**Background**

A small builder of special machines supplies plants that join punched aluminium strips with blind rivets. Today an operator sets every rivet with a hand tool. The builder needs an enclosed automatic blind-riveting workstation, 12 a year, each delivered to a plant's production line.

**Goals**

- Set ten rivets in a strip within 90 s of the start button.
- Pull with up to 20 kN, leaving room for larger rivets later, and record the force for every rivet.
- Reach a field of 1,200 x 250 mm, so that later fixtures can hold other work. Workpieces weigh up to 30 kg.
- Let a standing operator load from the front at 750 to 950 mm height, with the riveting tool clear of the fixture and no door to open.
- Need rivets refilled, and spent mandrels emptied, at most once in an eight-hour shift.
- Give the operator a computer, monitor and keyboard within the machine's outline.

**Constraints**

- Strip: two sheets, together 2 mm thick, 1,000 x 76 mm, with ten 4.9 mm holes in one row. It locates by a 12 mm hole and a 12 mm slot 960 mm apart. A 13 mm hole off their line shows which way round it lies.
- Rivet: body 4.8 mm, flange 9.5 mm, mandrel 2.9 mm, reaching 10 mm below the flange. Spent mandrels are 30 to 39 mm long.
- Floor space 3.5 m wide and 2.9 m deep, including the operator's panel; clear height 4 m, indoors.
- Mass up to 2,500 kg. A fork truck must lift it from the front; its forks are 150 x 60 mm and spread to 1.4 m between centres.
- Supply: 380 V three-phase with neutral, 6 kW; air at 6 bar.
- Safety distances to ISO 13855, stop functions to IEC 60204-1.

**Design reasoning**

**What has to move**

A blind rivet is set from one side. The tool pulls the mandrel up and pushes down on the flange, so the 20 kN can close inside the head. The machine's frame then carries only weight and acceleration. This shapes everything else.

The first layout I consider is a fixed fixture under a full gantry, with the head covering both horizontal directions. It makes a narrow machine. But the gantry needs guided, driven legs on both sides of the fixture, and the rivet hose and the head's cables must follow the long stroke. Instead I move the fixture left and right and the head only front to back. The price is width: a 1,150 mm fixture with 1,400 mm of travel sweeps 2,550 mm. The guard has 2,920 mm between its posts, which also leaves 50 mm of overtravel at each end.

The head travels 600 mm. About 330 mm of that lies over the fixture plate. The rest takes the head behind it, where its front cover stands 200 mm clear of the plate's rear edge, so no tool hangs over the operator's hands. Vertical travel is 300 mm. The strip's top lies at 857 mm.

**Carrying the head from behind**

Two columns stand behind the table, and a 120 x 300 x 8 mm beam runs front to back on them. A ram slides along the beam's side and holds the head 760 mm in front of the middle of its guide blocks. I estimate the head at 65 kg, and the ram with the vertical guide at 70 kg, on average 350 mm in front of the blocks. The moment is 9.81 x (65 x 0.76 + 70 x 0.35) = 725 N m. With blocks 240 mm apart, that is about 1.5 kN on each; with its share of the weight and of the overhang to the side, the worst carries about 2.2 kN, against a rating of 26.5 kN. The ram is an 80 x 160 x 6 mm tube with I = 8.9 million mm⁴. Over the 595 mm from its plate to the tool's axis, the head's weight bends it about 0.02 mm. Over the working travel the blocks' middle never goes in front of the front column's centre.

Base and bridge are welded from S235 hollow section, since 12 machines a year don't justify castings. Welding distorts, so rail pads and column seats go on 1 mm proud and are milled afterwards. The guard is bolted from 40 mm aluminium profile, and the folded covers are 1.5 or 2 mm sheet steel.

**Screws and motors**

The table runs at 500 mm/s. A screw of 10 mm lead would have to turn at 3,000 rpm. With 1,615 mm of thread and a root of about 27 mm, the first critical speed is roughly 15.1 x 10⁷ x 27 / 1,615² = 1,560 rpm. A 32 mm lead needs only 940 rpm. The 7.2 N m motor then gives 2π x 0.9 x 7.2 / 0.032 = 1.27 kN, which, less 0.15 kN of friction, accelerates an equivalent 245 kg, work and rotating parts included, at about 4.6 m/s².

The ram and the vertical slide share a 25 x 10 screw drive and its machined blocks. Each 2.4 N m motor gives 1.36 kN; the head weighs 0.64 kN. The vertical motor's 3.2 N m spring brake faces about 1 N m from the hanging head.

**Pulling 20 kN and measuring it**

An air-hydraulic puller would be compact, but a servo screw gives position as well as force for each rivet. The motor's 1.9 N m, through a 20:1 gearbox at 94 per cent and a 10 mm lead, yields 20.2 kN. At 25 mm/s the motor turns at 3,000 rpm.

The reaction runs up through nosepiece, nose tube, barrel, mount block, lower flange, lower sleeve and bearing flange to a ring load cell under the screw's bearings. A bellows coupling gives along its axis, so the gearbox doesn't bypass the cell. Two rollers in slots keep the ram from turning.

The highest plain tension in the pulling line is in the M12 screw that holds the pull rod: 20,000 / 84.3 = 237 MPa. The pull tube's neck, 12.5 mm outside and 6 mm inside, sees 212 MPa. Pulling parts are 42CrMo4 bar at about 30 HRC, turned and milled as sold; only the jaw case's taper is hardened and ground. Jaws and nosepiece are O1, hardened and ground where they wear.

At rest the nosepiece holds the jaws 4.5 mm up their taper. Their teeth stand on 3.5 mm, enough for a 2.9 mm mandrel, and they can close to 2 mm.

**Getting a rivet in and its mandrel out**

The mandrel enters from the tip, so each rivet must be presented under the nose. A fixed pick-up point behind the table would cost about 2.4 s of extra travel per rivet, at 480 mm each way and 400 mm/s. That is 24 s of the 90 s allowed for a strip. So the loader rides on the head. A forked slide drops 200 mm round the barrel, a shuttle brings one rivet 40 mm to the axis, and the slide rises until the mandrel stands in the jaws. This happens at the top of the vertical travel, where the lowered nest's underside is at 1,092 mm and the shut clamps reach 896 mm.

A bowl feeder and an escapement send rivets through a flat hose. The slots are 5.2 mm for the body and 10.4 mm for the flange, and covers 1.8 mm above the seat stop the flanges from tipping or overlapping. The track halves are laser-cut from C45, and their slots are milled.

Suction takes the spent mandrel out through the side of the barrel. The chamber there is 26 mm deep, so a 30 mm mandrel can't lie across it; a ramp and a bend turn it into the hose. That curved passage is sintered in PA12, because no cutter could reach into it unless it were split.

**Fixture and hands**

Six self-locking air clamps stand 185 mm apart, with the holes between them. At the rivet holes the nose tube clears the nearest clamp arm by 50 mm. Two pins locate the strip, and a third lets it lie flat one way round only. Dowels bring an exchanged plate back to its place.

The front is open behind a light curtain. With a 30 kg workpiece the table stops in 245 x 0.5 / 3,950 = 31 ms. Curtain and relay add 25 ms. ISO 13855 then asks 56 ms x 2 m/s = 112 mm. Straight on the posts, the curtain's middle would be 120 mm from the fixture, which leaves only 4 ms for the drive's own reaction. So aluminium tubes of 50 x 40 mm hold it 50 mm further out, and 170 / 2 - 56 = 29 ms are left. A sill and a lintel of the same tube close the gaps behind the beams. But the opening between them is 1,140 mm high and the curtain's field only 1,100 mm. With the field in the middle of its housing, 36 mm stay open under the lowest beam, enough for a flat hand, so a bar 30 mm high must still go on the sill. The button boxes sit on the sill, and the operator's panel hangs far enough out that its corner doesn't crowd the beams. The drives brake first and lose torque 0.1 s later, when the spring brakes close.

**Cables, assembly and service**

The table's conduit rolls in a trough. The ram's conduit and the rivet hose arch over from a stand on the roof.

The base comes first, then the bridge, table drive, ram and vertical slide. The head is built on a bench and hung on. The guard's rear wall slides in under the beam. For service, nosepiece, nose tube and jaw case unscrew downward, and a plug in the lower sleeve opens the way to the setting nut's grease nipple.

**Check against the brief**

- Ten rivets in 90 s: to be tested. Vertical moves take 2.4 s, setting 0.85 s, and loading with valve delays nearly 4 s; that is about 7 s a rivet and 73 s for ten, which leaves 17 s for clamping and the horizontal moves.
- 20 kN, recorded: to be tested. At its rated torque the motor reaches it with 1 per cent to spare, which friction in the bush and rollers may use up; a short pull can go above the rated torque, up to the limit given below. Larger rivets will also need other jaws, mandrel passages and loading parts. A proof pull must test the jaw case against bursting, and the bought bearings' ratings need confirming. The motor can peak near 40 kN and the cell is a 30 kN one, so the controller limits the torque to 2.5 N m, which gives 26.6 kN.
- Field: met by the axes, 1,400 x 330 mm. The present fixture plate is only 1,150 mm long and its plug blocks part of the right end, so work that needs the whole field needs a longer plate.
- 30 kg: met. Table and work put about 1.3 kN on four blocks rated 38.7 kN each.
- Front loading: met, at 857 mm.
- Once a shift: missed for mandrels. The collector measures 42 x 42 x 150 mm outside and by estimate holds about 400, an hour's work. I kept it small because it rides on the loader. A shift needs room for 8 x 400 = 3,200, so a larger collector must stand on the feeder's deck instead; whether the suction still carries mandrels through the longer hose must be tested, and it may take a stronger ejector. The 10 litre hopper is to be tested.
- Computer place: met, in a bay at the right rear, 540 mm square between its posts; the monitor is 480 mm wide and the keyboard 440 mm.
- Strip and rivet: the fits suit them, but a 4.8 mm body in a 4.9 mm hole leaves 0.05 mm all round. Each hole's position must be taught, and entry tested.
- Floor space: met, about 3.1 x 2.5 m with the panel.
- Height: the head rises to 2.81 m. The hose arches go somewhat above 3 m by estimate, to be checked at full travel.
- Mass: met by estimate, 2,200 kg.
- Fork truck: the forks fit the openings of 204 x 124 mm, 1,390 mm apart. The balance is to be tested, since columns and feeder stand toward the rear; the centre of mass must be worked out before the first lift.
- Supply: met for total power. Motors total 3.6 kW and the rest about 0.7 kW. But all four drives share one 16 A phase, so the controller runs X and Y only while Z and the setting motor stand. X and Y together are rated 2.25 kW, or 10.2 A at 220 V before losses and power factor, so the phase's current must still be worked out from the drives' data. Air: at 6 bar the shuttles' 16 mm cylinders push with 121 N; whether that pressure also suits the loader's lift, the clamps and the ejector is to be tested.
- Safety: missed for reaching over the open-topped 2 m guard, which needs its own risk assessment. Clear panels must stand on the top rails around the head's way, as high as ISO 13857 asks, and still let the hose arches pass; their openings have to be worked out from the arches' path at full travel. Missed too for reaching in under the curtain's lowest beam, until the bar on the sill closes that gap. The rest is to be tested: stopping times of every axis and clamp must be measured, and the table drive's own reaction must stay within the 29 ms that the curtain's distance leaves it. Stops are planned as category 1 of IEC 60204-1, with the torque off after 0.1 s; that sequence has to be proved on the wired machine.

The model that follows still lacks the larger collector, the clear panels and the bar on the curtain's sill, and I can't release it for building until all three are in.

design.py (build123d, millimetres) builds the pieces and their assembly, and ends with product, the parts list, where each made piece names the folder of its shop programs. Its other words: bodies: what moves as one, the first standing still; joins: how the copies of a body hold; joints: a tree, each at 0 in the pose drawn; stops: copies that meet at the end of a range; couples: gears, screws, belts and cables; followers: pushed along until they touch; springs: their two ends; cables: drawn only; order: each copy with the way it comes from, and how far; show: about six seconds of the product at work; carries: the load of its use; yearly: how many are made in a year; spec: the ratings, loads, sizes and flows of such a product; drives: what moves each axis; tools: tool points with their payload. Part 1 of 7:

FILE: design.py
"""Automatic blind-riveting workstation.

A table carries the fixture left and right (X). A ram runs front to back along a bridge (Y) and carries the
vertical slide (Z) with the servo setting head and its rivet loader.
"""
import math
from contextlib import contextmanager
from functools import cache
from types import SimpleNamespace as Sizes

from build123d import *


RIGHT, BACK, UP = Vector(1, 0, 0), Vector(0, 1, 0), Vector(0, 0, 1)
LEFT, FRONT, DOWN = -RIGHT, -BACK, -UP
ORIGIN = Vector(0, 0, 0)
BOTH = (-1, 1)

# ---------------------------------------------------------------- Fasteners (ISO 261, 273, 4762, 7380)
PITCH = {3: 0.5, 4: 0.7, 5: 0.8, 6: 1, 8: 1.25, 10: 1.5, 12: 1.75, 16: 2}
CLEARANCE = {3: 3.4, 4: 4.5, 5: 5.5, 6: 6.6, 8: 9, 10: 11, 12: 13.5, 16: 17.5}
CAP_HEAD = {3: 5.5, 4: 7, 5: 8.5, 6: 10, 8: 13, 10: 16, 12: 18, 16: 24}
COUNTERBORE = {4: 7.5, 5: 9.5, 6: 11, 8: 14.5, 10: 18}
BUTTON_HEAD = {4: (7.6, 2.2), 5: (9.5, 2.75), 6: (10.5, 3.3), 8: (14, 4.4)}
HEX_NUT = {6: (10, 3), 8: (13, 4), 12: (18, 10.8), 16: (24, 14.8)}  # M6 and M8 are thin nuts
CLINCH_HOLE = 5.4  # for a self-clinching nut M4
LEAD_IN = 0.5
DOWEL, DOWEL_L, DOWEL_PRESS = 12, 30, 11.97  # a dowel is pressed into one piece, which is reamed under size, and slips into the other
DOWEL_SLOT = (16, 12.02)  # of two dowels that stand far apart, the second slips into a short slot
PIN, PIN_L, PIN_PRESS, PIN_SLIP = 6, 16, 5.98, 6.02  # the small dowel
SHEET = 2  # all folded steel; the inside radius of a bend is one thickness

# ---------------------------------------------------------------- Base
WIDTH, DEPTH, DECK_Z = 3000, 1200, 540
TUBE, TUBE_WALL, TUBE_R = 70, 6, 4
RIM_H, RIM_WALL, DECK_T = 100, 8, 20
RIM_Z = DECK_Z - RIM_H
JOIST_H = RIM_H - DECK_T
SILL_Z, LEG_Z, FOOT_PLATE_T = 170, 115, 15
SILL_TOP = SILL_Z + TUBE
WINDOW_W, GUSSET, GUSSET_T = 796, 36, 20
LEG_X = (WINDOW_W + TUBE) / 2, (WIDTH - TUBE) / 2
BAY_W = LEG_X[1] - LEG_X[0] - TUBE
BAY_X = sum(LEG_X) / 2
INNER_D = DEPTH - 2 * TUBE
CROSS_SILL_X = 365
JOIST_X = (-1395, -1000, -LEG_X[0], 0, LEG_X[0], 1000, 1395)
FORK_X, FORK_W, FORK_H, FORK_WALL = 695, 220, 140, 8
COVER_T, COVER_GAP, COVER_R = 3, 3, 12
BACKING_W, BACKING_T = 30, 5
TRUNK_W, TRUNK_H, TRUNK_X, TRUNK_D = 340, 62, 15, 1180
HATCH_W, HATCH_D, HATCH_T, HATCH_Y, TRUNK_SEAM_Y = 110, 220, 6, 220, 265
REAR_DECK_W, REAR_DECK_D, REAR_DECK_X = 850, 650, -575
REAR_DECK_AT = Vector(REAR_DECK_X, DEPTH + REAR_DECK_D / 2, DECK_Z)

TABLE_X, TABLE_Y, HEAD_Y = -215, 300, 250
X_TRAVEL, Y_TRAVEL, Z_TRAVEL, OVERTRAVEL = 1400, 600, 300, 50
X_RANGE = (-X_TRAVEL / 2 - TABLE_X, X_TRAVEL / 2 - TABLE_X)
Y_RANGE = (-80, Y_TRAVEL - 80)
Z_RANGE = (-28, Z_TRAVEL - 28)  # it reaches 10 below the height at which rivets are set
SET_STROKE, DROP_STROKE, SHUTTLE_STROKE, CLAMP_SWING = 24, 200, 40, 80

# ---------------------------------------------------------------- Profile rails (ISO 12090 sizes)
RAIL_15 = Sizes(size=15, w=15, h=15, waist=11, pitch=60, screw=4, hole=4.5, head=7.5, sink=5.3, top=28, gap=4.3,
                block_w=34, block_l=61.4, steel_l=39.4, along=26, across=26, deep=5, kn=11.4, kg_m=1.45, grams=180)
RAIL_20 = Sizes(size=20, w=20, h=17.5, waist=14.6, pitch=60, screw=5, hole=6, head=9.5, sink=8.5, top=30, gap=4.6,
                block_w=44, block_l=77.5, steel_l=50.5, along=36, across=32, deep=6, kn=17.8, kg_m=2.2, grams=300)
RAIL_25 = Sizes(size=25, w=23, h=22, waist=16.6, pitch=60, screw=6, hole=7, head=11, sink=9, top=40, gap=5.5,
                block_w=48, block_l=84, steel_l=58, along=35, across=35, deep=8, kn=26.5, kg_m=3.2, grams=510)
RAIL_30 = Sizes(size=30, w=28, h=26, waist=20.5, pitch=80, screw=8, hole=9, head=14, sink=12, top=45, gap=6,
                block_w=60, block_l=97.4, steel_l=70, along=40, across=40, deep=10, kn=38.7, kg_m=4.5, grams=880)
X_RAIL_L, Y_RAIL_L, Z_RAIL_L, DROP_RAIL_L = 2100, 1040, 740, 270

# ---------------------------------------------------------------- Servo motors and screw drives
MOTOR_60 = Sizes(square=60, pilot=50, circle=70, screw=5, shaft=14, shaft_l=30, flange=8)
MOTOR_80 = Sizes(square=80, pilot=70, circle=90, screw=6, shaft=19, shaft_l=35, flange=8)
MOTOR_130 = Sizes(square=130, pilot=110, circle=145, screw=8, shaft=22, shaft_l=55, flange=12)
X_MOTOR_L, Y_MOTOR_L, Z_MOTOR_L, SET_MOTOR_L = 220, 170, 170, 160
PLUG_X, PLUG_H = 12, 12
# A drive lies along its own x from the fixed bearing's shoulder; its seat is z = 0 and the screw is at z = height.
SMALL = Sizes(d=25, lead=10, height=42, journal=20, pitch=1, end=17, end_l=25, bearing=47, pair=28, tail=14, ring=28.6,
              nut_d=40, nut_l=85, flange=62, flange_t=12, flats=48, circle=51, angles=(0, 45, 135, 180, 225, 315), nut_screw=6,
              block_w=86, block_h=72, lip_d=32, foot=8, foot_y=34, cap=5, cap_circle=58, housing_w=70, housing_low=32,
              housing_y=27, coupling=40, coupling_l=50, buffer=40, groove=19, clip=(4, 2.6, 3.6, 1.308), motor=MOTOR_80)
LARGE = Sizes(d=32, lead=32, height=70, journal=25, pitch=1.5, end=20, end_l=30, bearing=52, pair=30, tail=15, ring=33.6,
              nut_d=58, nut_l=71, flange=92, flange_t=15, flats=68, circle=74, angles=(30, 150, 210, 330), nut_screw=8,
              block_w=110, block_h=105, lip_d=38, foot=10, foot_y=43, cap=6, cap_circle=66, housing_w=100, housing_low=80,
              housing_y=36, coupling=55, coupling_l=70, buffer=54, groove=23.9, clip=(4.4, 3, 4.2, 1.838), motor=MOTOR_130)
SETTER = Sizes(d=32, lead=10, journal=25, pitch=1.5, end=20, end_l=30, bearing=62, pair=34, tail=0, ring=37,
               nut_d=50, nut_l=90, flange=80, flange_t=12, flats=62, circle=65, angles=(0, 45, 135, 180, 225, 315), nut_screw=8,
               coupling=66, coupling_l=65)
LIP_T, PROUD, FLOAT, BUFFER_L = 6, 2, 2, 15  # the bearing stands proud of its block and pilots the lantern
NIP, KEY_HOLE, HUB_SCREWS = 0.2, 18, (0.15, 0.85)  # the lantern stands off its block by NIP, so that it clamps the outer rings
LOCK_NUT_L, JOURNAL_OVER, SHAFT_GAP, LANTERN_FLOOR = 12, 16, 4, 12
HOUSING_L, HOUSING_PITCH, HOUSING_SCREW, FOOT_PITCH = 50, 28, 8, 17
NUT_START = LIP_T + BUFFER_L
X_THREAD_L, Y_THREAD_L, Z_THREAD_L, SET_THREAD_L = 1615, 830, 530, 330
SENSOR_L, SENSOR_W, SENSOR_H, SENSOR_Y = 28, 16, 8, 28

# ---------------------------------------------------------------- X bed and table
BED_L, BED_W, BED_H, X_GAUGE = 2160, 80, 100, 260
X_PAD_W, X_PAD_T = 50, 15
X_SEAT_Z = DECK_Z + BED_H + X_PAD_T
PLINTH_L, PLINTH_W, PLINTH_T = 60, 130, 20
SADDLE_L, SADDLE_W, SADDLE_T, X_BLOCK_SPAN = 880, 330, 20, 500
SADDLE_Z = X_SEAT_Z + RAIL_30.top
FIXTURE_L, FIXTURE_W, FIXTURE_T, FIXTURE_Z = 1150, 400, 20, 830
SPACER_W, SPACER_H = 50, FIXTURE_Z - FIXTURE_T - SADDLE_Z - SADDLE_T
FIXTURE_SCREW_X, SPACER_SCREW_X, FIXTURE_DOWEL_X, SPACER_SINK = (-400, -165, 165, 400), (-365, -100, 100, 365), 330, 16
NEST_L, NEST_W, NEST_T, NEST_Y = 1030, 120, 25, -25
NEST_SCREWS, NEST_DOWELS = [(x, 45) for x in (-370, 0, 370)], [(x, 45) for x in (-410, 410)]
CLAMP_PITCH, CLAMP_COUNT, CLAMP_Y = 185, 6, 85
CLAMP_X = [(k - (CLAMP_COUNT - 1) / 2) * CLAMP_PITCH for k in range(CLAMP_COUNT)]
CLAMP_PIVOT, CLAMP_REACH = Vector(0, -15, 52), 95
CLAMP_SCREWS = [(x, y) for x in (-22, 22) for y in (-18, 18)]
CLAMP_PORTS, CLAMP_PORT_X = [(32, 30), (92, 30)], 27
WORK_L, WORK_W, WORK_Y = 1000, 76, -38
POCKET_X, POCKET_Y = [(a + b) / 2 for a, b in zip(CLAMP_X, CLAMP_X[1:])], HEAD_Y - TABLE_Y - NEST_Y
POCKET_L, POCKET_W, POCKET_H, POCKET_R = 100, 30, 12, 8
RIVET_HOLE_X = [x + s * 30 for x in POCKET_X for s in BOTH]
RELIEF_X, RELIEF_Y, RELIEF_L, RELIEF_W = 185, 28, 60, 44  # a finger gets under the strip's rear edge here
LOCATORS = [(-480, 0), (480, 0), (-440, 16)]  # the third pin stands off the line, so that the strip lies flat one way round only
LOCATOR_D, LOCATOR_SHANK, LOCATOR_PRESS = 12, 8, 7.98
EYES = [(-497, 188), (497, 188)]
HANDLE_X, HANDLE_Y, HANDLE_L, HANDLE_H = 555, -10, 90, 38
TABLE_PLUG_AT = Vector(535, 115, 0)
PLUG_SCREWS = [(0, -48), (0, 48)]
WAY_COVER_L, WAY_COVER_W, WAY_COVER_H, WAY_COVER_Z = 2500, 150, 30, 758
STAND_X, STAND_W, STAND_TAB = 1215, 110, 30
TROUGH_AT, TROUGH_L, TROUGH_W, TROUGH_H = Vector(250, 620, DECK_Z), 1100, 110, 70
CONDUIT_D, CONDUIT_Y, CLIP_REACH, CLIP_AXIS, CLIP_GRIP = 18, 630, 20, 12, 2  # the table's conduit and its clips
CLIP_ARM_X, CLIP_ARM_W, CLIP_ARM_T, CLIP_ARM_SCREW_Y = 495, 30, 8, (125, 165)

# ---------------------------------------------------------------- Bridge, ram and Z channel
BEAM_X, BEAM_Z, BEAM_W, BEAM_H, BEAM_WALL = -282, 1480, 120, 300, 8
BEAM_Y0, BEAM_L, BEAM_CAP_T = 700, 1260, 5  # it is also the left wall of the hood
BEAM_AT = Vector(BEAM_X, BEAM_Y0 + BEAM_L / 2, BEAM_Z)
BEAM_FACE = BEAM_X + BEAM_W / 2
COLUMN_Y, COLUMN_D = (930, 1620), 200
FLANGE_W, FLANGE_D, FLANGE_T = 220, 300, 19  # the columns' flanges and their seats are faced from 20 after welding
FOOT_Z = DECK_Z + FLANGE_T
COLUMN_H = BEAM_Z - BEAM_H / 2 - FOOT_Z - FLANGE_T
FLANGE_SCREWS = [(x, y) for x in (-85, 85) for y in (-125, 125)]
FLANGE_DOWEL, FLANGE_TOOLING = (-85, 0), [(x, y) for x in (-85, 85) for y in (-70, 70)]
SCREW_PAD_L, SCREW_PAD_W, SCREW_PAD_T = 900, 100, 12  # milled after welding, together with the rails' pads
Y_GAUGE, Y_PAD_W, Y_PAD_T = 230, 36, SCREW_PAD_T + 2 * SMALL.height - RAIL_25.top
RAM_PLATE_Y, Y_BLOCK_SPAN = 760, 240  # from the tool axis
SEAT_STOCK = 0.4  # ground off the ram's two seats after welding
RAM_PLATE_L, RAM_PLATE_H, RAM_PLATE_T = 330, 290, 20 - SEAT_STOCK
RAM_GRIPS = {6: 13, 8: 11}  # what is left under the screws' heads
TOOLING_HOLES = [(y, z) for y in (-50, 50) for z in (-125, 125)]
RAM_PLATE_X = BEAM_FACE + Y_PAD_T + RAIL_25.top
RAM_W, RAM_H, RAM_WALL = 80, 160, 6
RAM_X = RAM_PLATE_X + RAM_PLATE_T + RAM_W / 2
RAM_FLANGE_W, RAM_FLANGE_H, RAM_FLANGE_T, RAM_FLANGE_X = 204, 240, RAM_PLATE_T, -18
RAM_GUSSET = (76, 110, 8)
HEAD_SQUARE, SLIDE_T, SLIDE_W, SLIDE_Z = 130, 20, 176, (1170, 1720)
SLIDE_Y = HEAD_SQUARE / 2
Z_SEAT_Y = SLIDE_Y + SLIDE_T + RAIL_20.top
Z_FLOOR_Y = SLIDE_Y + SLIDE_T + 2 * SMALL.height
CHANNEL_W, CHANNEL_INNER, CHANNEL_FLOOR, CHANNEL_Z = 168, 96, 20, (1300, 2060)
CHANNEL_BACK = Z_FLOOR_Y + CHANNEL_FLOOR
RAM_L = RAM_PLATE_Y + RAM_PLATE_L / 2 - CHANNEL_BACK - RAM_FLANGE_T
Z_GAUGE, Z_BLOCK_SPAN, Z_NUT_Z = 132, 260, 1550
CHANNEL_SCREWS = [(x * Z_GAUGE / 2, z * 102) for x in BOTH for z in BOTH]
CHANNEL_DOWEL = (Z_GAUGE / 2, 0)
CHANNEL_NOTCH, SENSOR_HOLE_Z = (36, 70), 1660
RAM_BOX_Z, RAM_GLAND = 1780, (-14, 25)
HOOD_Y, HOOD_X, HOOD_LAP, HOOD_TONGUE, HOOD_GAP = DEPTH + 1, -12, 40, 50, 3  # its tongues reach through the guard's rear wall
HOOD_L = BEAM_Y0 + BEAM_L + BEAM_CAP_T + HOOD_GAP - HOOD_Y
HOOD_SCREW_Y, HOOD_PORT_X = (1260, 1560, 1860), BEAM_FACE + SCREW_PAD_T + SMALL.height
ARCH_D, ARCH_X, ARCH_REACH, ARCH_AXIS, FEED_ARCH_X = 36, -200, 29, 21, -290  # the ram's conduit and the feed hose arch over from a stand on the roof
ARCH_STAND_X, ARCH_STAND_T, ARCH_TOP, ARCH_CLIP_Z, ARCH_STAND_SCREW_X, HOSE_CLIP_SPAN = (-335, -160), 6, 2345, (2250, 2330), (-315, -180), 68

# ---------------------------------------------------------------- Setting head, about the tool axis
TIP_Z, NOSE_Z, NOSE_STEP_Z, BARREL_Z, MOUNT_Z = 876, 880, 961, 1078, 1450
NOSE_D, NOSE_UPPER_D, NOSE_BORE, NOSE_WALL, BARREL_D, BARREL_BORE = 27, 32, 20.5, 8, 50, 21
NOSEPIECE_THREAD, NOSE_THREAD, ROD_THREAD = (8, 0.75), (28, 1.5), (14, 1)
MANDREL_BORE, MANDREL_LEAD, PULL_D, PULL_BORE, NOSEPIECE_D = 3.4, 5, 20, 6, 18
BARREL_RECESS, ROD_RECESS = 22, 18
BARREL_PILOT, BARREL_SEAT, MOUNT_FLOOR, PILOT_PLAY = 48, 5, 23, 0.05
BARREL_SCREW_CIRCLE, BARREL_SCREW_ANGLES = 36, (30, 150, 225, 315)  # unevenly spaced, so that its slot can only look to the rear
ROD_KEY, ROD_SEAT, ROD_PLAY, ROD_SCREW_L, ROD_SCREW_GRIP, ROD_SCREW_WELL = 16, 8, 0.04, 60, 20, 20  # two flats key the rod to the ram
ROD_KEY_UNDER = 0.1  # the flats are milled so far under size
CASE_Z, CASE_L, TAPER_L, TAPER_D, CASE_THREAD, CASE_STUD, CASE_RECESS = 889, 35, 21, (7, 14), (16, 1), 11, 14
TAPER = (TAPER_D[1] - TAPER_D[0]) / 2 / TAPER_L
JAW_L, JAW_FACE, JAW_TEETH, JAW_CONES = 15, 0.3, (4, 0.5), (6, 9)  # the tap that cuts the teeth; the countersinks at the front and the rear
JAW_LIFT = 4.5  # at rest the nosepiece holds the jaws so far up their taper: their teeth then stand on 3.5, and they shut to 2
JAW_Z, JAW_SHIFT = CASE_Z + JAW_LIFT, JAW_LIFT * TAPER
PUSHER_D, PUSHER_BORE, PUSHER_HEAD, PUSHER_L = 11.5, 3.6, 3.5, 50
SPRING_D, SPRING_WIRE, SPRING_COILS, SPRING_L, SPRING_FREE, SPRING_BORE = 8.2, 1, 8, 21, 30, 8.5
PULL_TUBE_Z, SPRING_Z = CASE_Z + CASE_L - CASE_STUD, JAW_Z + JAW_L + PUSHER_HEAD
TIP_FLATS, NOSE_FLATS, CASE_FLATS = (16, 0, NOSE_Z - TIP_Z), (24, 0, NOSE_WALL), (18, 0, 10)  # for spanners: across, from, to
TUBE_FLATS, BARREL_FLATS, TIE_FLATS = (18, 24, 36), (46, 0, 20), (17, 770, 790)
PULL_ROD_Z, RAM_Z, CUP_Z, CUP_TOP = 1125, 1482, 1580, 1708
EXIT_Z, EXIT_CUTTER, EXIT_W, EXIT_DEPTH = 1185, 125, 5, 12.5  # a spent mandrel is 2.9 thick and up to 39 long
EXIT_LIP = (38, 16)  # a short slot takes off the thin lip at the foot of the way out: its middle and length
CHUTE_SCREW_Z, CHUTE_SLOT, CHUTE_SLOT_Z = (-62, 98), (8, 74), 34
CHUTE_OUTLET, MANDREL_HOSE = Vector(0, 46, -50), (14, 6)  # the hose's outside and bore
RAMP_Y, RAMP_SLOPE, RAMP_BEND, FUNNEL_L, HOSE_SEAT = 11, 50, 55, 8, 10  # where the chute's ramp begins, its slope, and the radius that turns it into the funnel
SEAL_Z, SEAL_BORE, SEAL_CORD, SEAL_GROOVE, SEAL_W = 1420, 17, 2, 17.7, 2.7  # squeezed by 17 per cent
NECK_D, CUP_D, BUSH_D = 50, 80, 86
ROLLER_Z, ROLLER_D, ROLLER_L, ROLLER_STUD, ROLLER_SEATS = 1512, 22, 12, 10, (46, 28)  # the seats are flats: across and long
BUSH_PRESS, BUSH_PILOT = 0.05, BUSH_D + 0.1
ROLLER_WAY = (ROLLER_D + 0.1, SET_STROKE + ROLLER_D + 4)  # the rollers take the screw's torque and never reach its ends
RAM_STOPS = (0.3, 0.5)  # past the stroke the cup lands on the mount block, or the screw's end on the ram's floor
LOWER_FLANGE_Z, LOWER_FLANGE_T, MID_FLANGE_Z, MID_FLANGE_T, TOP_FLANGE_Z, TOP_FLANGE_T = 1595, 35, 1915, 60, 2440, 25
MOUNT_H = LOWER_FLANGE_Z - MOUNT_Z
MOUNT_SCREWS = [(x, z) for x in (-48, 48) for z in (18, 110)]
MOUNT_DOWELS, MOUNT_DOWEL_SEAT = [(0, 36), (0, 122)], 12
MOUNT_DOWEL_DEPTH = DOWEL_L - MOUNT_DOWEL_SEAT + 2
SLEEVE_D, SLEEVE_WALL, SLEEVE_SEAT, SLEEVE_PILOT = 110, 4, 3, 109  # the teal tubes
GREASE_Z, GREASE_HOLE = CUP_TOP + SETTER.flange_t / 2, 20  # a grease gun reaches the setting nut through the lower one
TIE_D, TIE_THREAD, TIE_STUD = 20, 12, 17
TIES = [(x, y) for x in (-50, 50) for y in (-50, 50)]
CELL_T = 14
SET_BEARING_Z = MID_FLANGE_Z + MID_FLANGE_T + PROUD - SETTER.pair
SET_LANTERN_D, SET_LANTERN_L, SET_LANTERN_LIP, REDUCER_PILOT, REDUCER_CIRCLE = 98, 90, 54, 68, 88
REDUCER_Z, REDUCER_L, REDUCER_FLANGE, REDUCER_SHAFT_L, REDUCER_RATIO = MID_FLANGE_Z + MID_FLANGE_T + SET_LANTERN_L, 110, 10, 34, 20
HUB_D, HUB_Z, HUB_SCREW = 36, 60, Vector(11.5, 4, 94)
COVER_W, COVER_H, COVER_D, COVER_LEAN, HEAD_COVER_T = 182, 142, (95, 120), 6, 1.5  # its left side is the shorter, for the feed hose
COVER_SCREWS = [(-16, -52), (16, -52)]
BOARD_L, BOARD_W, BOARD_T, BOARD_RISE, BOARD_Y, BOARD_SOCKET_X = 76, 46, 1.6, 6, -5, 31
BOARD_HOLES = [(x, y) for x in (-33, 33) for y in (-18, 18)]
HEAD_CABLE_HOLE = (0, 34, 24)
SHELF_L, SHELF_W, SHELF_Y, SHELF_Z = 120, 70, -12, 1628

# ---------------------------------------------------------------- Rivet loader
DROP_GAUGE, DROP_BLOCK_Z = 92, 1405
LOADER_SLOT, LOADER_Z, LOADER_TOP, LOADER_W, LOADER_FRONT = 52, 1336, 1425, 128, -55
LOADER_BACK = SLIDE_Y - RAIL_15.top
YOKE_Z, YOKE_W, YOKE_Y = 1262, 112, (-60, 30)
YOKE_SCREWS, YOKE_PINS = [(x, y) for x in (-42, 42) for y in (-44, -27)], [(-35, 20), (35, 20)]
BUMPER_AT, BUMPER_D = (46, -32), 24
BAR_T, BAR_W, BAR_Z = 12, 30, (1020, 1320)
BAR_SCREWS = [(-8, 1032), (8, 1064), (-8, 1276), (8, 1308)]
BAR_PINS = [(-y, z) for y, z in BAR_SCREWS]
SEAT_Z = 1042  # the rivet's flange slides at this height
CATCH_W, CATCH_Y, CATCH_Z, CATCH_STEP, CATCH_BORE = 88, (-34, 121), (-22, 30), (22, 4), NOSE_UPPER_D + 1
SHUTTLE_W, SHUTTLE_H, SHUTTLE_Y = 12, 16, (-22, 48)  # so narrow that the next rivet's body waits outside it
STOP_PIN_Y, STOP_PIN_OUT, SPANNER_ROOM = 23, 5, (30, 20)  # a pin under the shuttle runs in a slot, whose ends set both its places
JET_D, JET_Z, JET_X, MAGNET = 4.1, -4, 26, (4, 3)
RIVET_D, BODY_SLOT, BODY_DEPTH, FLANGE_SLOT, MANDREL_SLOT = 4.8, 5.2, 12, 10.4, 3.4  # for a blind rivet, ISO 15977
FLANGE_H, MANDREL_WAY = 1.8, 4  # covers lie so close over the flange that it can neither tip nor ride up on the next; the gap between them
FLANGE_COVER_T, BACKSTOP_X, BACKSTOP_T, POCKET_SENSOR_Z = 8, 1.5, 15, 10
FLANGE_COVER_SCREWS, BACKSTOP_SCREWS = [(-34, 29), (-14, 29)], [(11, 28), (-14, 53)]
LEAF_L, LEAF_W, LEAF_T, LEAF_ANGLE, LEAF_TIP, LEAF_HOLES = 42, 6, 0.2, 12, (-1.8, 39.6), (31, 38)  # it snaps in behind the mandrel
FEED_HOSE_W, FEED_HOSE_H, FEED_HOSE_LOW, MANDREL_TOP = 16, 48, -16, 32  # a flat hose whose bore has the rivet's outline
TRACK_R, TRACK_RADII, TRACK_T, TRACK_TOP = 56, (50, 53.8, 56, 68, 78), 10, 295
TRACK_FLARE = (1.2, 12)  # the flange's slot widens toward the mouth: by so much, over this length
TRACK_SCREW_X = -CATCH_W / 2 - sum(TRACK_RADII[3:]) / 2
TRACK_SCREW_Z, TRACK_CLAMP_Z, HOLDER_Z, TRACK_SENSOR_Z, TRACK_CLAMP_T = (62, 165, 262), (194, 238), (84, 123), 274, 3
RIVET_SENSOR_REACH, RIVET_SENSOR_D = 12, 6  # from its screw to its nose, which looks through the track's wall at the rivet's body
ARM_T, ARM_NOTCH, DROP_AT, COLLECTOR_AT = 10, (93, -17), (108, 45), (122, 0)
DROP_STOP_X, DROP_STOP_W, DROP_BRACKET_T, DROP_BRACKET_SCREW_Z, DROP_BRACKET_SINK = 78, 24, 18, (10, 46), 10
STOP_BLOCK_H, STOP_SCREW_Z, ABSORBER_Y, ABSORBER_THREAD, ABSORBER_L, ABSORBER_STROKE = 40, (10, 30), 10, (14, 1.5), 70, 10
LUG_X, LUG_W, DROP_LUG_T, LUG_SCREWS = 36, 30, 12, [(46, ABSORBER_Y + y) for y in (-9, 9)]
RESERVE = 5  # the pistons stay so far from both their caps
CYLINDER_16 = Sizes(bore=16, stroke=SHUTTLE_STROKE + 2 * RESERVE, tube=17.3, cap=20, cap_l=12, nose=16, nose_l=17, rod=6, reach=22, thread_l=16, body=103)
CYLINDER_20 = Sizes(bore=20, stroke=DROP_STROKE + 2 * RESERVE, tube=21.3, cap=27, cap_l=16, nose=22, nose_l=20, rod=8, reach=24, thread_l=20, body=270)
DROP_Z = YOKE_Z + (CYLINDER_20.thread_l - ARM_T) / 2 + CYLINDER_20.reach + RESERVE

# ---------------------------------------------------------------- Feeder and air
BOWL_AT, BOWL_D, BOWL_H = Vector(-560, 1450, DECK_Z), 300, 300
BOWL_SCREWS = [(x, y) for x in (-120, 120) for y in (-120, 120)]
HOPPER_AT = Vector(-765, 1490, DECK_Z)  # the feeder stands clear of the cabinet door's swing
HOPPER_SCREWS = [(x, y) for x in (-40, 40) for y in (-40, 40)]
CHUTE_L, CHUTE_W, CHUTE_SLOPE = 200, 34, 25
TRACK_RAIL_H, TRACK_RAIL_LEAD, TRACK_RAIL_SCREW_X = 12, 30, (45, 115, 185)  # the rails' upper ends rise at this angle
CHUTE_TOP = BOWL_AT + (-35, 162, BOWL_H - 10)
CHUTE_SCREW_X, CHUTE_STAND_T = (30, 170), 4
CHUTE_STAND_SCREWS = [(-45, 35), (-145, 35)]
VALVES_AT, VALVES_SCREWS = Vector(-820, 1775, DECK_Z), [(-110, 0), (110, 0)]
AIR_AT, AIR_SCREWS = Vector(-560, 1790, DECK_Z), [(-50, 0), (50, 0)]

# ---------------------------------------------------------------- Guard: profile 40 x 40, slot 8
PROFILE, SLOT_W, SLOT_LIP, SLOT_DEEP, SLOT_ROOM, SLOT_FLOOR, CORE_D = 40, 8.2, 4.5, 11.5, 20.4, 14.4, 6.8
END_THREAD, ACCESS_D, SLOT_ENTRY, PANE_T = 19, 14.5, 11.2, 8
LARGE_PANE_ENTRY = 10.75  # a large pane has room in its slots to grow with heat
HALF = PROFILE / 2
ROOF_Z, APRON_Z, WAIST_Z, SHELF_TOP = 2000, 820, 860, 1095
POST_X, FRONT_Y, MID_Y, REAR_Y = WIDTH / 2 - HALF, HALF, DEPTH / 2, DEPTH - HALF
LONG_L, SIDE_L, BAY_L = WIDTH - 2 * PROFILE, DEPTH - 2 * PROFILE, DEPTH / 2 - 3 * HALF
UPRIGHT_L = ROOF_Z - PROFILE - WAIST_Z
LOW_H = WAIST_Z - DECK_Z - 2 * PROFILE
APRON_H = APRON_Z - DECK_Z - 2 * PROFILE
ROOF_BAR_X, TIE_BAR_Y, STUB_L = 460, 1090, 80  # the bar between the roof bars stands back and higher, clear of the head's way
PANEL_POST_X, LIGHT_POST_X, JAMB_X, BAY_POST_X = -770, (5, 300), 855, POST_X - BAY_L - PROFILE
LIGHT_L = LIGHT_POST_X[1] - LIGHT_POST_X[0] - PROFILE
DOOR_GAP = 5
DOOR_X = (LIGHT_POST_X[1] + PROFILE + DOOR_GAP, JAMB_X - PROFILE - DOOR_GAP)
DOOR_L, DOOR_H = DOOR_X[1] - DOOR_X[0] - PROFILE, UPRIGHT_L - 2 * DOOR_GAP
DOOR_RAIL_Z = [WAIST_Z + DOOR_GAP + HALF + k * (DOOR_H - PROFILE) / 2 for k in range(3)]
DOOR_PANE_H = DOOR_RAIL_Z[1] - DOOR_RAIL_Z[0] - PROFILE
HINGE_AT, HINGE_Z = (JAMB_X - HALF - DOOR_GAP / 2, DEPTH + 10), (1050, 1770)
DOOR_SWING, DOOR_STOP_X, DOOR_STOP_W, ACTUATOR_T = 178, 1250, 40, 8
HOLD_DOWN_X, HOLD_DOWN_Y = (-1200, -400, 400, 1200), (-400, 400)
WHITE_X, WHITE_Z, WHITE_SCREW_Z = (-790, 25), (850, 1975), (900, 1270, 1900)
WHITE_SLOT = (-546, 923, 235, 24)
PORT_D, REAR_PORTS = 40, [(BEAM_X - 80, 640), (BEAM_X - 20, 640)]
BUTTON_BOXES = ((-300, 70), (342, 108))  # middle and width
BUTTON_Z, BUTTON_D, LEAD_HOLE_Z, CURTAIN_HOLE, GROMMET_D = (718, 756, 790), 72, 630, (1433, 662), 14
CURTAIN_Z, CURTAIN_L, CURTAIN_SCREW_Z = 816, 1180, (90, 1090)
CURTAIN_OUT, CURTAIN_WALL, CURTAIN_BAR_X = 50, 4, (-1300, -750, -200, 200, 750, 1300)  # tubes hold the curtain so far in front of the guard
LAMP_X, LAMP_L = (-548, 350), 520
DUCT_L, DUCT_H, DUCT_SCREW = 970, 60, 330
CABINET_AT, CABINET_W, CABINET_D, CABINET_H = Vector(-1122, 895, DECK_Z), 664, 255, 1412
CABINET_LIP, CABINET_SCREWS = 36, [(x, y) for x in (-260, 260) for y in (60, 200)]
EARTH_AT, DOOR_EARTH_AT, SHELF_EARTH_AT, EARTH_H = (-215, 150), (-250, 300), (950, 1090), 24
CABINET_HOLES = [(x, 122) for x in (-300, -255, -215, -178)]
CABINET_LANE, CABINET_PORT_Z, CABINET_PORT_X = 218, (60, 115, 170, 225), (130, 190, 250)
BACKPLATE_W, BACKPLATE_H, BACKPLATE_T, BACKPLATE_Y, BACKPLATE_Z = 580, 1160, 4, 14, 790
BOSS_L = BACKPLATE_Y - SHEET
BACKPLATE_SCREWS = [(x, z) for x in (-270, 270) for z in (-555, 555)]
OPENING_W, OPENING_Z = CABINET_W - 2 * CABINET_LIP, (205, 1375)
CABINET_DOOR_X, CABINET_DOOR_Z, CABINET_DOOR_D, CABINET_SWING = (-310, 322), (175, 1405), 16, 120
CABINET_HINGE_X, CABINET_HINGE_Z, CABINET_LEAF_T, LOCK_Z, LOCK_L, CAM_L, CAM_LAP = -318, (330, 790, 1250), 4, (450, 1130), 20, 35, 8
FAN_AT, VENT_AT, MAIN_SWITCH_AT, MAINS_AT = (0, 330), (0, 1240), (-40, 110), (-160, 110)
ARM_X, ARM_Y, ARM_TOP, ARM_TUBE, ARM_FOOT_T = 1460, (100, -330), 2260, 60, 10
ARM_WALL, ARM_PORT_D, ARM_PORT = 4, 22, Vector(0, ARM_TUBE / 2, -40)
ARM_FOOT_SCREWS = [(-80, FRONT_Y - ARM_Y[0]), (-25, FRONT_Y - ARM_Y[0]), (POST_X - ARM_X, -45), (POST_X - ARM_X, 50)]
PENDANT_W, PENDANT_H, PENDANT_D, PENDANT_Z, PENDANT_TURN, PENDANT_FLANGE_T = 380, 400, 110, 1426, -65, 8
LARGE_SCREEN, SMALL_SCREEN = (-10, 80, 300, 170), (-85, -115, 180, 136)  # middle, width and height
PENDANT_KEYS = [(x, z) for x in (45, 100) for z in (-62, -112)]
PENDANT_STOP, PENDANT_RESET = (152, -112), (100, -162)
MONITOR_AT, KEYBOARD_AT, COMPUTER_AT, BACKUP_AT = (1175, 890), (1375, 870), (1206, 865), (1165, 860)


# ================================================================ Features
def block(x0, x1, y0, y1, z0, z1, mode=Mode.ADD):
    """A box between two corners."""
    with Locations(((x0 + x1) / 2, (y0 + y1) / 2, (z0 + z1) / 2)):
        Box(abs(x1 - x0), abs(y1 - y0), abs(z1 - z0), mode=mode)


def pegs(d, points, way, length, mode=Mode.ADD):
    """Cylinders that start at the points."""
    with Locations(*[Plane(Vector(p), z_dir=way).location for p in points]):
        Cylinder(d / 2, length, align=(Align.CENTER, Align.CENTER, Align.MIN), mode=mode)


def holes(d, points, way, depth):
    pegs(d, points, way, depth, Mode.SUBTRACT)


def tapped(d, points, way, grip):
    """Holes for screws that go in by grip, with room for the tap's lead."""
    holes(d, points, way, math.ceil(grip + 3.5 * PITCH[d]))


def counterbored(d, points, way, depth, sink):
    holes(CLEARANCE[d], points, way, depth)
    holes(COUNTERBORE[d], points, way, sink)


def seat(d, point, way, depth):
    """A fitting bore with its lead-in chamfer."""
    holes(d, [point], way, depth)
    with Locations(Plane(Vector(point), z_dir=way).location):
        Cone(d / 2 + LEAD_IN, d / 2, LEAD_IN, align=(Align.CENTER, Align.CENTER, Align.MIN), mode=Mode.SUBTRACT)


def countersink(d, point, way):
    with Locations(Plane(Vector(point), z_dir=way).location):
        Cone(d / 2, 0, d / 2, align=(Align.CENTER, Align.CENTER, Align.MIN), mode=Mode.SUBTRACT)


def dowel_seats(points, z, depth):
    """A hole and a short slot along x, upward from z."""
    holes(DOWEL, on_xy(points[:1], z), UP, depth)
    slot(Plane.XY.offset(z), *points[1], *DOWEL_SLOT, depth)


def prism(plane, corners, amount, mode=Mode.ADD, radius=0):
    """A polygon, extruded along its plane's normal."""
    with BuildSketch(plane) as outline:
        with BuildLine():
            Polyline(*corners, close=True)
        make_face()
        if radius:
            fillet(outline.vertices(), radius)
    extrude(outline.sketch, amount, dir=plane.z_dir, mode=mode)


def pad(plane, u, v, width, height, amount, radius=0, mode=Mode.ADD):
    """A rectangle about (u, v), extruded along its plane's normal."""
    prism(plane, [(u + a * width / 2, v + b * height / 2) for a, b in ((-1, -1), (1, -1), (1, 1), (-1, 1))], amount, mode, radius)


def slot(plane, u, v, length, width, amount, turn=0):
    with BuildSketch(plane) as outline:
        with Locations((u, v)):
            SlotOverall(length, width, rotation=turn)
    extrude(outline.sketch, amount, dir=plane.z_dir, mode=Mode.SUBTRACT)


def turned(*steps, mode=Mode.ADD):
    """A body of revolution about z through (diameter, z)."""
    with BuildSketch(Plane.XZ) as section:
        with BuildLine():
            Polyline(*dict.fromkeys((d / 2, z) for d, z in steps), close=True)
        make_face()
    revolve(section.sketch, Axis.Z, mode=mode)


def fold(start, end, out, up, leg, t=SHEET):
    """A right-angle bend and its leg, from the edge start-end of a sheet's inner face. The sheet runs toward out, the leg toward up."""
    start, end = Vector(start), Vector(end)
    with BuildSketch(Plane(start, x_dir=out, z_dir=out.cross(up))) as section:
        with BuildLine():
            CenterArc((0, t), t, -90, 90)
            CenterArc((0, t), 2 * t, -90, 90)
            Line((0, 0), (0, -t))
            Polyline((t, t), (t, t + leg), (2 * t, t + leg), (2 * t, t))
        make_face()
    extrude(section.sketch, (end - start).length, dir=(end - start).normalized())


def tray(plane, width, height, depth, sides="uv", t=SHEET):
    """A sheet whose outer face lies on the plane, with legs folded along the normal at its u ends, its v ends or all four."""
    a, b = width / 2 - 2 * t * ("u" in sides), height / 2 - 2 * t * ("v" in sides)
    pad(plane, 0, 0, 2 * a, 2 * b, t)
    at = plane.from_local_coords
    for s in BOTH:
        if "u" in sides:
            fold(at((s * a, -b, t)), at((s * a, b, t)), plane.x_dir * s, plane.z_dir, depth - 2 * t, t)
        if "v" in sides:
            fold(at((-a, s * b, t)), at((a, s * b, t)), plane.y_dir * s, plane.z_dir, depth - 2 * t, t)


def across(way, at=ORIGIN):
    """The plane across x, y or z, with u and v on the next two axes."""
    return Plane(at, x_dir=Vector(way.Z, way.X, way.Y), z_dir=way)


def tube(way, length, width, height, wall=TUBE_WALL):
    """A hollow section about the origin."""
    plane = across(way, -way * length / 2)
    pad(plane, 0, 0, width, height, length, TUBE_R)
    pad(plane, 0, 0, width - 2 * wall, height - 2 * wall, length, mode=Mode.SUBTRACT)


def spanner_flats(size, z0, z1):
    """One toward the front and one toward the rear."""
    for s in BOTH:
        block(-size, size, s * size / 2, s * size, z0, z1, Mode.SUBTRACT)


def mitre(corner, normal):
    split(bisect_by=Plane(Vector(corner), z_dir=normal), keep=Keep.BOTTOM)


def on_xy(points, z=0, at=ORIGIN):
    return [Vector(x, y, z) + at for x, y in points]


def on_xz(points, y=0, at=ORIGIN):
    return [Vector(x, y, z) + at for x, z in points]


def on_yz(points, x=0, at=ORIGIN):
    return [Vector(x, y, z) + at for y, z in points]


def grid(a, b, u=0, v=0):
    return [(u + i * a / 2, v + k * b / 2) for i in BOTH for k in BOTH]


def circle(d, angles=(45, 135, 225, 315)):
    return [(d / 2 * math.cos(math.radians(a)), d / 2 * math.sin(math.radians(a))) for a in angles]


def frame(at, x=RIGHT, z=UP):
    return Plane(Vector(at), x_dir=x, z_dir=z).location


def spot(place, point):
    return (place * Pos(Vector(point))).position


def heading(place, way):
    return spot(place, way) - place.position


def numbers(vector):
    return [round(v, 4) + 0 for v in Vector(vector)]


FACING = Plane(ORIGIN, x_dir=RIGHT, z_dir=FRONT)  # u is x, v is z, the normal points to the front

# ================================================================ The list of pieces
PIECES = {}
STEEL, SHEET_STEEL, C45, CRMO, TOOL_STEEL = "mild steel S235", "steel DC01", "steel C45", "alloy steel 42CrMo4", "tool steel O1"
ALUMINIUM, EXTRUSION = "aluminium 6061-T6", "aluminium 6063-T6"
GREY, WHITE, TEAL, BLACK, DARK = "#aeb9c2 paint", "#e9eef2 paint", "#0a7482 paint", "#1a1c1f paint", "#62676d paint"


def piece(name, **entry):
    def register(make):
        PIECES[name] = {key: value for key, value in entry.items() if value}
        make = cache(make)
        make.label = name
        return make
    return register


def made(name, material, finish, **more):
    return piece(name, folder=name.lower().replace(" ", "_"), material=material, finish=finish, **more)


def bought(name, sold_as, material, finish, grams, *threads, **more):
    return piece(name, bought=sold_as, material=material, finish=finish, grams=round(grams), threads=list(threads), **more)


def thread(male, d, start, way, length, pitch=None):
    return {"male": male, "d": d, "pitch": pitch or PITCH[d], "from": numbers(start), "to": numbers(Vector(start) + way * length)}


def nuts(d, points, way, length):
    return [thread(False, d, p, way, length) for p in points]


# ================================================================ Standard parts
def hexagon(flats, z, height, mode=Mode.ADD):
    prism(Plane.XY.offset(z), circle(flats / math.cos(math.pi / 6), range(0, 360, 60)), height, mode)


@cache
def cap_screw(d, length):
    @piece(f"Screw M{d}x{length}", bought=f"ISO4762 M{d}x{length}")
    def make_screw():
        head = CAP_HEAD[d]
        with BuildPart() as screw:
            turned((0, -length), (d - 1.2, -length), (d, 0.6 - length), (d, 0), (head, 0), (head, 0.9 * d), (head - 0.2 * d, d), (0, d))
            hexagon(0.8 * d, 0.45 * d, d, Mode.SUBTRACT)
        return screw.part
    return make_screw


@cache
def button_screw(d, length):
    @piece(f"Button screw M{d}x{length}", bought=f"ISO7380 M{d}x{length}")
    def make_screw():
        head, high = BUTTON_HEAD[d]
        with BuildPart() as screw:
            turned((0, -length), (d - 1.2, -length), (d, 0.6 - length), (d, 0), (head, 0), (head, 0.15 * high), (0.9 * head, 0.4 * high), (0.45 * head, high), (0, high))
            hexagon(0.6 * d, 0.35 * high, high, Mode.SUBTRACT)
        return screw.part
    return make_screw


@cache
def hex_nut(d):
    @piece(f"Nut M{d}", bought=f"ISO{4032 if d > 8 else 4035} M{d}")
    def make_nut():
        flats, high = HEX_NUT[d]
        with BuildPart() as nut:
            hexagon(flats, 0, high)
            turned((d, 0), (flats, 0), (1.2 * flats, 0.13 * high), (1.2 * flats, 0.87 * high), (flats, high), (d, high), mode=Mode.INTERSECT)
        return nut.part
    return make_nut


def ring(outer, inner, length, z=0):
    with BuildPart() as part:
        turned((inner, z), (outer, z), (outer, z + length), (inner, z + length))
    return part.part


@piece("Washer M16", bought="ISO7089 M16")
def make_washer():
    return ring(30, 17, 3)


@piece("Clinch nut", bought="CLINCH M4")
def make_clinch_nut():
    with BuildPart() as nut:
        turned((4, -0.9), (CLINCH_HOLE, -0.9), (CLINCH_HOLE, 0), (7.9, 0), (7.9, 2), (4, 2))
    return nut.part


def round_bar(name, sold_as, d, length, edge):
    @piece(name, bought=f"{sold_as} {d}x{length}")
    def make_bar():
        with BuildPart() as part:
            pegs(d, [ORIGIN], UP, length)
            chamfer(part.edges().filter_by(GeomType.CIRCLE), edge)
        return part.part
    make_bar.length = length
    return make_bar


make_dowel, make_small_dowel = round_bar("Dowel", "ISO2338", DOWEL, DOWEL_L, DOWEL / 10), round_bar("Small dowel", "ISO2338", PIN, PIN_L, PIN / 10)
make_magnet = round_bar("Pocket magnet", "MAGNET", *MAGNET, 0.15)


@bought("Eye bolt", "eye bolt DIN580 M8, 140 kg, steel C15E, zinc-plated", "forged steel C15E", "zinc steel", 48, thread(True, 8, ORIGIN, DOWN, 13))
def make_eye_bolt():
    with BuildPart() as bolt:
        turned((0, -13), (6.5, -13), (8, -12.2), (8, 0), (20, 0), (20, 2.7), (4.5, 6), (0, 6))
        with Locations(Pos(0, 0, 18.2) * Rot(90, 0, 0)):
            Torus(14, 4)
    return bolt.part


@bought("Grease nipple", "straight cone-head grease nipple with thread M6, for a ball nut", "zinc steel", "zinc steel", 3, thread(True, 6, ORIGIN, DOWN, 5.5))
def make_grease_nipple():
    with BuildPart() as nipple:
        turned((0, -5.5), (4.8, -5.5), (6, -4.9), (6, 3), (4.9, 4.4), (4.9, 5.8), (6.5, 6.8), (6.5, 7.9), (3.2, 10.5), (0, 10.5))
        hexagon(7, 0, 3)
        holes(2.5, [(0, 0, -5.5)], UP, 8.5)
    return nipple.part


@bought("Slot nut", "hammer nut for profile, slot 8, M6", "mild steel", "zinc steel", 4, thread(False, 6, (0, 0, 1.5), DOWN, 6.5))
def make_slot_nut():
    with BuildPart() as nut:
        pad(Plane.XY.offset(-5), 0, 0, 7.9, 16, 5, 3)
        pegs(7.9, [ORIGIN], UP, 1.5)
        holes(6, [(0, 0, -5)], UP, 7)
    return nut.part


def grommet(name, hole, bore, wall=SHEET):
    @bought(name, f"rubber grommet for a {hole} mm hole in {wall} mm sheet", "rubber EPDM", "black rubber", hole / 7, flexible=True)
    def make_grommet():
        with BuildPart() as part:
            turned((bore, -wall - 3), (hole, -wall - 3), (hole + 3, -wall), (hole, -wall), (hole, 0), (hole + 8, 0), (hole + 6, 5), (hole - 2, 8), (bore, 8))
        return part.part
    return make_grommet


make_grommet, make_port_grommet = grommet("Grommet", GROMMET_D, 7), grommet("Port grommet", PORT_D, PORT_D - 8)
make_arm_grommet = grommet("Arm grommet", ARM_PORT_D, ARM_PORT_D - 6, ARM_WALL)


@bought("Edge trim", f"rubber edge trim for {SHEET} mm sheet, cut to length", "rubber EPDM", "black rubber", 20, flexible=True)
def make_edge_trim():
    long, wide = WHITE_SLOT[2:]
    with BuildPart() as trim:
        for grow, y, thick in ((3, -1.5, 1.5), (0, 0, SHEET), (3, SHEET, 1.5)):
            with BuildSketch(FACING.offset(y)):
                SlotOverall(long + grow, wide + grow)
            extrude(amount=thick)
        slot(FACING.offset(-1.5), 0, 0, long - 3, wide - 3, SHEET + 3)
    return trim.part


# ---------------------------------------------------------------- Rails, screws, bearings and motors
def rail_section(rail, length, play=0, mode=Mode.ADD):
    w, n, h = rail.w / 2 + play, rail.waist / 2 + play, rail.h
    side = [(w, -play), (w, 0.45 * h), (n, 0.58 * h), (n, 0.68 * h), (w, 0.8 * h), (w, 0.95 * h + play), (w - 0.05 * h, h + play)]
    prism(Plane.YZ.offset(-length / 2), side + [(-y, z) for y, z in reversed(side)], length, mode)


def rail_holes(rail, length):
    count = (length - 2 * rail.screw) // rail.pitch + 1
    return [(k - (count - 1) / 2) * rail.pitch for k in range(count)]


def guide(axis, rail, length):
    """A profile rail along x and its block."""
    sold_as = f"profile rail and carriage {rail.size}, standard, {length} long, {rail.kn} kN"
    taps = on_xy(grid(rail.along, rail.across), rail.top)

    @bought(f"{axis} rail", sold_as, "bearing steel", "ground steel", rail.kg_m * length)
    def make_rail():
        with BuildPart() as part:
            rail_section(rail, length)
            points = [(x, 0, rail.h) for x in rail_holes(rail, length)]
            holes(rail.hole, points, DOWN, rail.h)
            holes(rail.head, points, DOWN, rail.sink)
        return part.part

    @bought(f"{axis} block", sold_as, "bearing steel", "ground steel", rail.grams, *nuts(rail.screw, taps, DOWN, rail.deep))
    def make_block():
        with BuildPart() as part:
            block(-rail.steel_l / 2, rail.steel_l / 2, -rail.block_w / 2, rail.block_w / 2, rail.gap, rail.top)
            block(-rail.block_l / 2, rail.block_l / 2, 0.5 - rail.block_w / 2, rail.block_w / 2 - 0.5, rail.gap, rail.top - 1.5)  # end caps and wipers
            rail_section(rail, rail.block_l, 0.15, Mode.SUBTRACT)
            holes(rail.screw, taps, DOWN, rail.deep)
        return part.part
    return Sizes(rail=make_rail, block=make_block, size=rail, length=length)


X_GUIDE, Y_GUIDE = guide("X", RAIL_30, X_RAIL_L), guide("Y", RAIL_25, Y_RAIL_L)
Z_GUIDE, DROP_GUIDE = guide("Z", RAIL_20, Z_RAIL_L), guide("Loader", RAIL_15, DROP_RAIL_L)


def journal_l(size):
    return size.pair + JOURNAL_OVER

def ball_screw(axis, size, length, ports=()):
    """A ball screw along z from its shoulder, and its nut from the flange's outer face, with ports for grease."""
    sold_as = f"ball screw and nut {size.d} x {size.lead}, thread {length} long, ends machined, journals k5"
    low, end = -journal_l(size), length + size.tail

    @bought(f"{axis} ball screw", sold_as, "bearing steel", "bright steel", 0.0056 * size.d ** 2 * (length + 60),
            thread(True, size.d, ORIGIN, UP, length, size.lead), thread(True, size.journal, (0, 0, low), UP, JOURNAL_OVER + 1, size.pitch))
    def make_screw():
        tail = [(size.journal, length), (size.journal, end), (size.groove, end), (size.groove, end + 1.3), (size.journal, end + 1.3),
                (size.journal, end + 3), (size.journal - 2, end + 4), (0, end + 4)] if size.tail else [(0, length)]
        with BuildPart() as screw:
            turned((0, low - size.end_l), (size.end - 1, low - size.end_l), (size.end, low - size.end_l + 0.5), (size.end, low), (size.journal - 1, low),
                   (size.journal, low + 0.5), (size.journal, 0), (size.d, 0), (size.d, length), *tail)
        return screw.part

    @bought(f"{axis} ball nut", sold_as, "bearing steel", "grey steel", 0.0045 * size.nut_d ** 2 * size.nut_l, thread(False, size.d, ORIGIN, UP, size.nut_l, size.lead),
            *nuts(6, ports, FRONT, 8))
    def make_nut():
        with BuildPart() as nut:
            turned((size.d, 0), (size.flange, 0), (size.flange, size.flange_t), (size.nut_d, size.flange_t), (size.nut_d, size.nut_l - 1), (size.nut_d - 2, size.nut_l), (size.d, size.nut_l))
            block(-size.flange, size.flange, -size.flats / 2, size.flats / 2, 0, size.nut_l, Mode.INTERSECT)
            holes(CLEARANCE[size.nut_screw], on_xy(circle(size.circle, size.angles)), UP, size.flange_t)
            for port in ports:
                holes(6, [port], FRONT, 8)
                holes(2.5, [port], FRONT, size.flats / 2)
        return nut.part
    return Sizes(screw=make_screw, nut=make_nut, length=length)


GREASE_PORT = Vector(0, SETTER.flats / 2, SETTER.flange_t / 2)
X_SCREW, Y_SCREW = ball_screw("X", LARGE, X_THREAD_L), ball_screw("Y", SMALL, Y_THREAD_L)
Z_SCREW, SET_SCREW = ball_screw("Z", SMALL, Z_THREAD_L), ball_screw("Setting", SETTER, SET_THREAD_L, [GREASE_PORT])


def bearing(name, sold_as, size, width, rows=0):
    grams = 0.0045 * width * (size.bearing ** 2 - size.journal ** 2)

    def balls(play, mode):
        for k in range(rows):
            with Locations((0, 0, (k + 0.5) * width / rows)):
                Torus((size.bearing + size.journal) / 4, 0.15 * (size.bearing - size.journal) + play, mode=mode)

    @bought(f"{name} inner", sold_as, "bearing steel", "ground steel", grams / 4)
    def make_inner():
        with BuildPart() as race:
            turned((size.journal, 0), (size.ring, 0), (size.ring, width), (size.journal, width))
            balls(0, Mode.ADD)
        return race.part

    @bought(f"{name} outer", sold_as, "bearing steel", "ground steel", 3 * grams / 4)
    def make_outer():
        with BuildPart() as race:
            turned((size.ring + 0.1, 0), (size.bearing, 0), (size.bearing, width), (size.ring + 0.1, width))
            balls(0.05, Mode.SUBTRACT)
        return race.part
    return make_inner, make_outer


def lock_nut(size):
    @bought(f"Lock nut M{size.journal}", f"precision lock nut M{size.journal} x {size.pitch}", "steel", "blackened steel", 2.5 * size.journal,
            thread(False, size.journal, ORIGIN, UP, LOCK_NUT_L, size.pitch))
    def make_lock_nut():
        face, outer = size.ring - 0.6, size.journal + 12
        with BuildPart() as nut:
            turned((size.journal, 0), (face, 0), (outer, 2), (outer, LOCK_NUT_L), (size.journal, LOCK_NUT_L))
            with PolarLocations(outer / 2, 4):
                Box(4, 5, 2 * LOCK_NUT_L, mode=Mode.SUBTRACT)
        return nut.part
    return make_lock_nut


def coupling(name, size, shaft, kind="backlash-free jaw coupling", material="aluminium", density=0.002, folds=1):
    @bought(name, f"{kind} {size.coupling} x {size.coupling_l}, clamp hubs {size.end} and {shaft}", material, material, density * size.coupling ** 2 * size.coupling_l)
    def make_coupling():
        d, length, middle = size.coupling, size.coupling_l, size.end_l - 2
        waist = [(d - 2 - 8 * (k % 2) * (folds > 1), (0.36 + 0.14 * k / folds) * length) for k in range(2 * folds + 1)]
        with BuildPart() as part:
            turned((size.end, 0), (d, 0), (d, 0.36 * length), *waist, (d, 0.64 * length), (d, length), (shaft, length), (shaft, middle), (size.end, middle))
            for share in HUB_SCREWS:  # the slits of the clamp hubs, and their screws' sockets
                block(0, d, -0.75, 0.75, (share - 0.15) * length, (share + 0.15) * length, Mode.SUBTRACT)
                holes(8, [(0.36 * d, 6, share * length)], BACK, d)
        return part.part
    return make_coupling


def circlip(size):
    lug, back, gap, grams = size.clip
    t, hole, wide, inner = 1.2, 2, 4, size.groove / 2

    @piece(f"Circlip {size.journal}", bought=f"shaft circlip DIN 471 {size.journal} x {t}, groove {size.groove} x 1.3", material="spring steel", finish="blackened spring steel", grams=grams)
    def make_circlip():
        aside = (gap + wide) / 2
        with BuildPart() as clip:
            with BuildSketch() as flat:
                with Locations((0, 0.2 * back)):
                    Circle(inner + 0.8 * back)
                with Locations((-aside, -0.6 * inner), (aside, -0.6 * inner)):
                    Rectangle(wide, inner + lug, align=(Align.CENTER, Align.MAX))
                Circle(inner + lug, mode=Mode.INTERSECT)
                Circle(inner, mode=Mode.SUBTRACT)
                Rectangle(gap, inner + 2 * lug, align=(Align.CENTER, Align.MAX), mode=Mode.SUBTRACT)
                fillet(flat.vertices(), 0.15 * back)
                down = math.sqrt((inner + lug - hole) ** 2 - aside ** 2)
                with Locations((-aside, -down), (aside, -down)):
                    Circle(hole / 2, mode=Mode.SUBTRACT)  # for the pliers
            extrude(amount=t)
        return clip.part
    return make_circlip


def end_parts(name, size):
    """What a slide's screw needs at its ends."""
    @bought(f"{name} buffer", f"polyurethane ring buffer {size.buffer} x {BUFFER_L}", "TPU", "#d9a441 plastic", size.buffer / 3)
    def make_buffer():
        return ring(size.buffer, size.d + 2, BUFFER_L)
    number = size.journal // 5
    size.pair_rings = bearing(f"Bearing 720{number}", f"angular contact ball bearing 720{number}, matched pair, sealed", size, size.pair, 2)
    size.tail_rings = bearing(f"Bearing 620{number}", f"BEARING 620{number}", size, size.tail)
    size.lock_nut, size.circlip, size.ring_buffer = lock_nut(size), circlip(size), make_buffer
    size.shaft_coupling = coupling(f"{name} coupling", size, size.motor.shaft)


end_parts("Small", SMALL)
end_parts("Large", LARGE)
SETTER.pair_rings = bearing("Bearing 7305", "angular contact ball bearing 7305, matched pair, sealed", SETTER, SETTER.pair, 2)
SETTER.lock_nut = LARGE.lock_nut
# The bellows lets the screw sink onto the load cell: 0.1 mm takes 8 N
SETTER.shaft_coupling = coupling("Setting coupling", SETTER, SETTER.end, "metal bellows coupling, 80 N m, 80 N/mm along its axis,", "stainless steel", 0.0028, 5)


def servo(axis, size, length, rating, grams):
    """A servo motor with its face on z = 0 and its shaft toward +z; power and encoder sockets at the rear."""
    sold_as = f"AC servo motor {rating}, {size.square} flange, absolute encoder"
    corners, rotor_d = on_xy(circle(size.circle)), size.square / 2

    @bought(f"{axis} motor", sold_as, "aluminium", BLACK, 0.8 * grams)
    def make_motor():
        with BuildPart() as motor:
            pad(Plane.XY.offset(30 - length), 0, 0, size.square, size.square, length - 30, size.square / 12)
            holes(3 * size.screw, on_xy(circle(size.circle + size.screw), -size.flange), DOWN, length)  # ways for the screws
            pegs(0.85 * size.square, [(0, 0, -length)], UP, 30)  # encoder
            pegs(size.pilot, [ORIGIN], UP, 3)
            pegs(18, on_xy([(-PLUG_X, 0), (PLUG_X, 0)], -length), DOWN, PLUG_H)
            holes(CLEARANCE[size.screw], corners, DOWN, size.flange)
            holes(size.shaft + 0.06, [(0, 0, 3)], DOWN, length - 20)
            holes(rotor_d + 1, [(0, 0, -19)], DOWN, length / 2 + 2)
        return motor.part

    @bought(f"{axis} rotor", sold_as, "steel", "bright steel", 0.2 * grams)
    def make_rotor():
        with BuildPart() as rotor:
            pegs(size.shaft, [(0, 0, size.shaft_l)], DOWN, size.shaft_l + length - 24)
            chamfer(rotor.edges().sort_by(Axis.Z)[-1], LEAD_IN)
            pegs(rotor_d, [(0, 0, -20)], DOWN, length / 2)
        return rotor.part
    return Sizes(case=make_motor, rotor=make_rotor, length=length)


X_SERVO = servo("X", MOTOR_130, X_MOTOR_L, "220 V 1.5 kW 7.2 N m with 24 V spring brake of 9 N m", 10000)
Y_SERVO = servo("Y", MOTOR_80, Y_MOTOR_L, "220 V 750 W 2.4 N m with 24 V spring brake of 3.2 N m", 3600)
Z_SERVO = servo("Z", MOTOR_80, Z_MOTOR_L, "220 V 750 W 2.4 N m with 24 V spring brake of 3.2 N m", 3600)
SET_SERVO = servo("Setting", MOTOR_60, SET_MOTOR_L, "220 V 600 W 1.9 N m with 24 V spring brake of 2 N m", 2200)
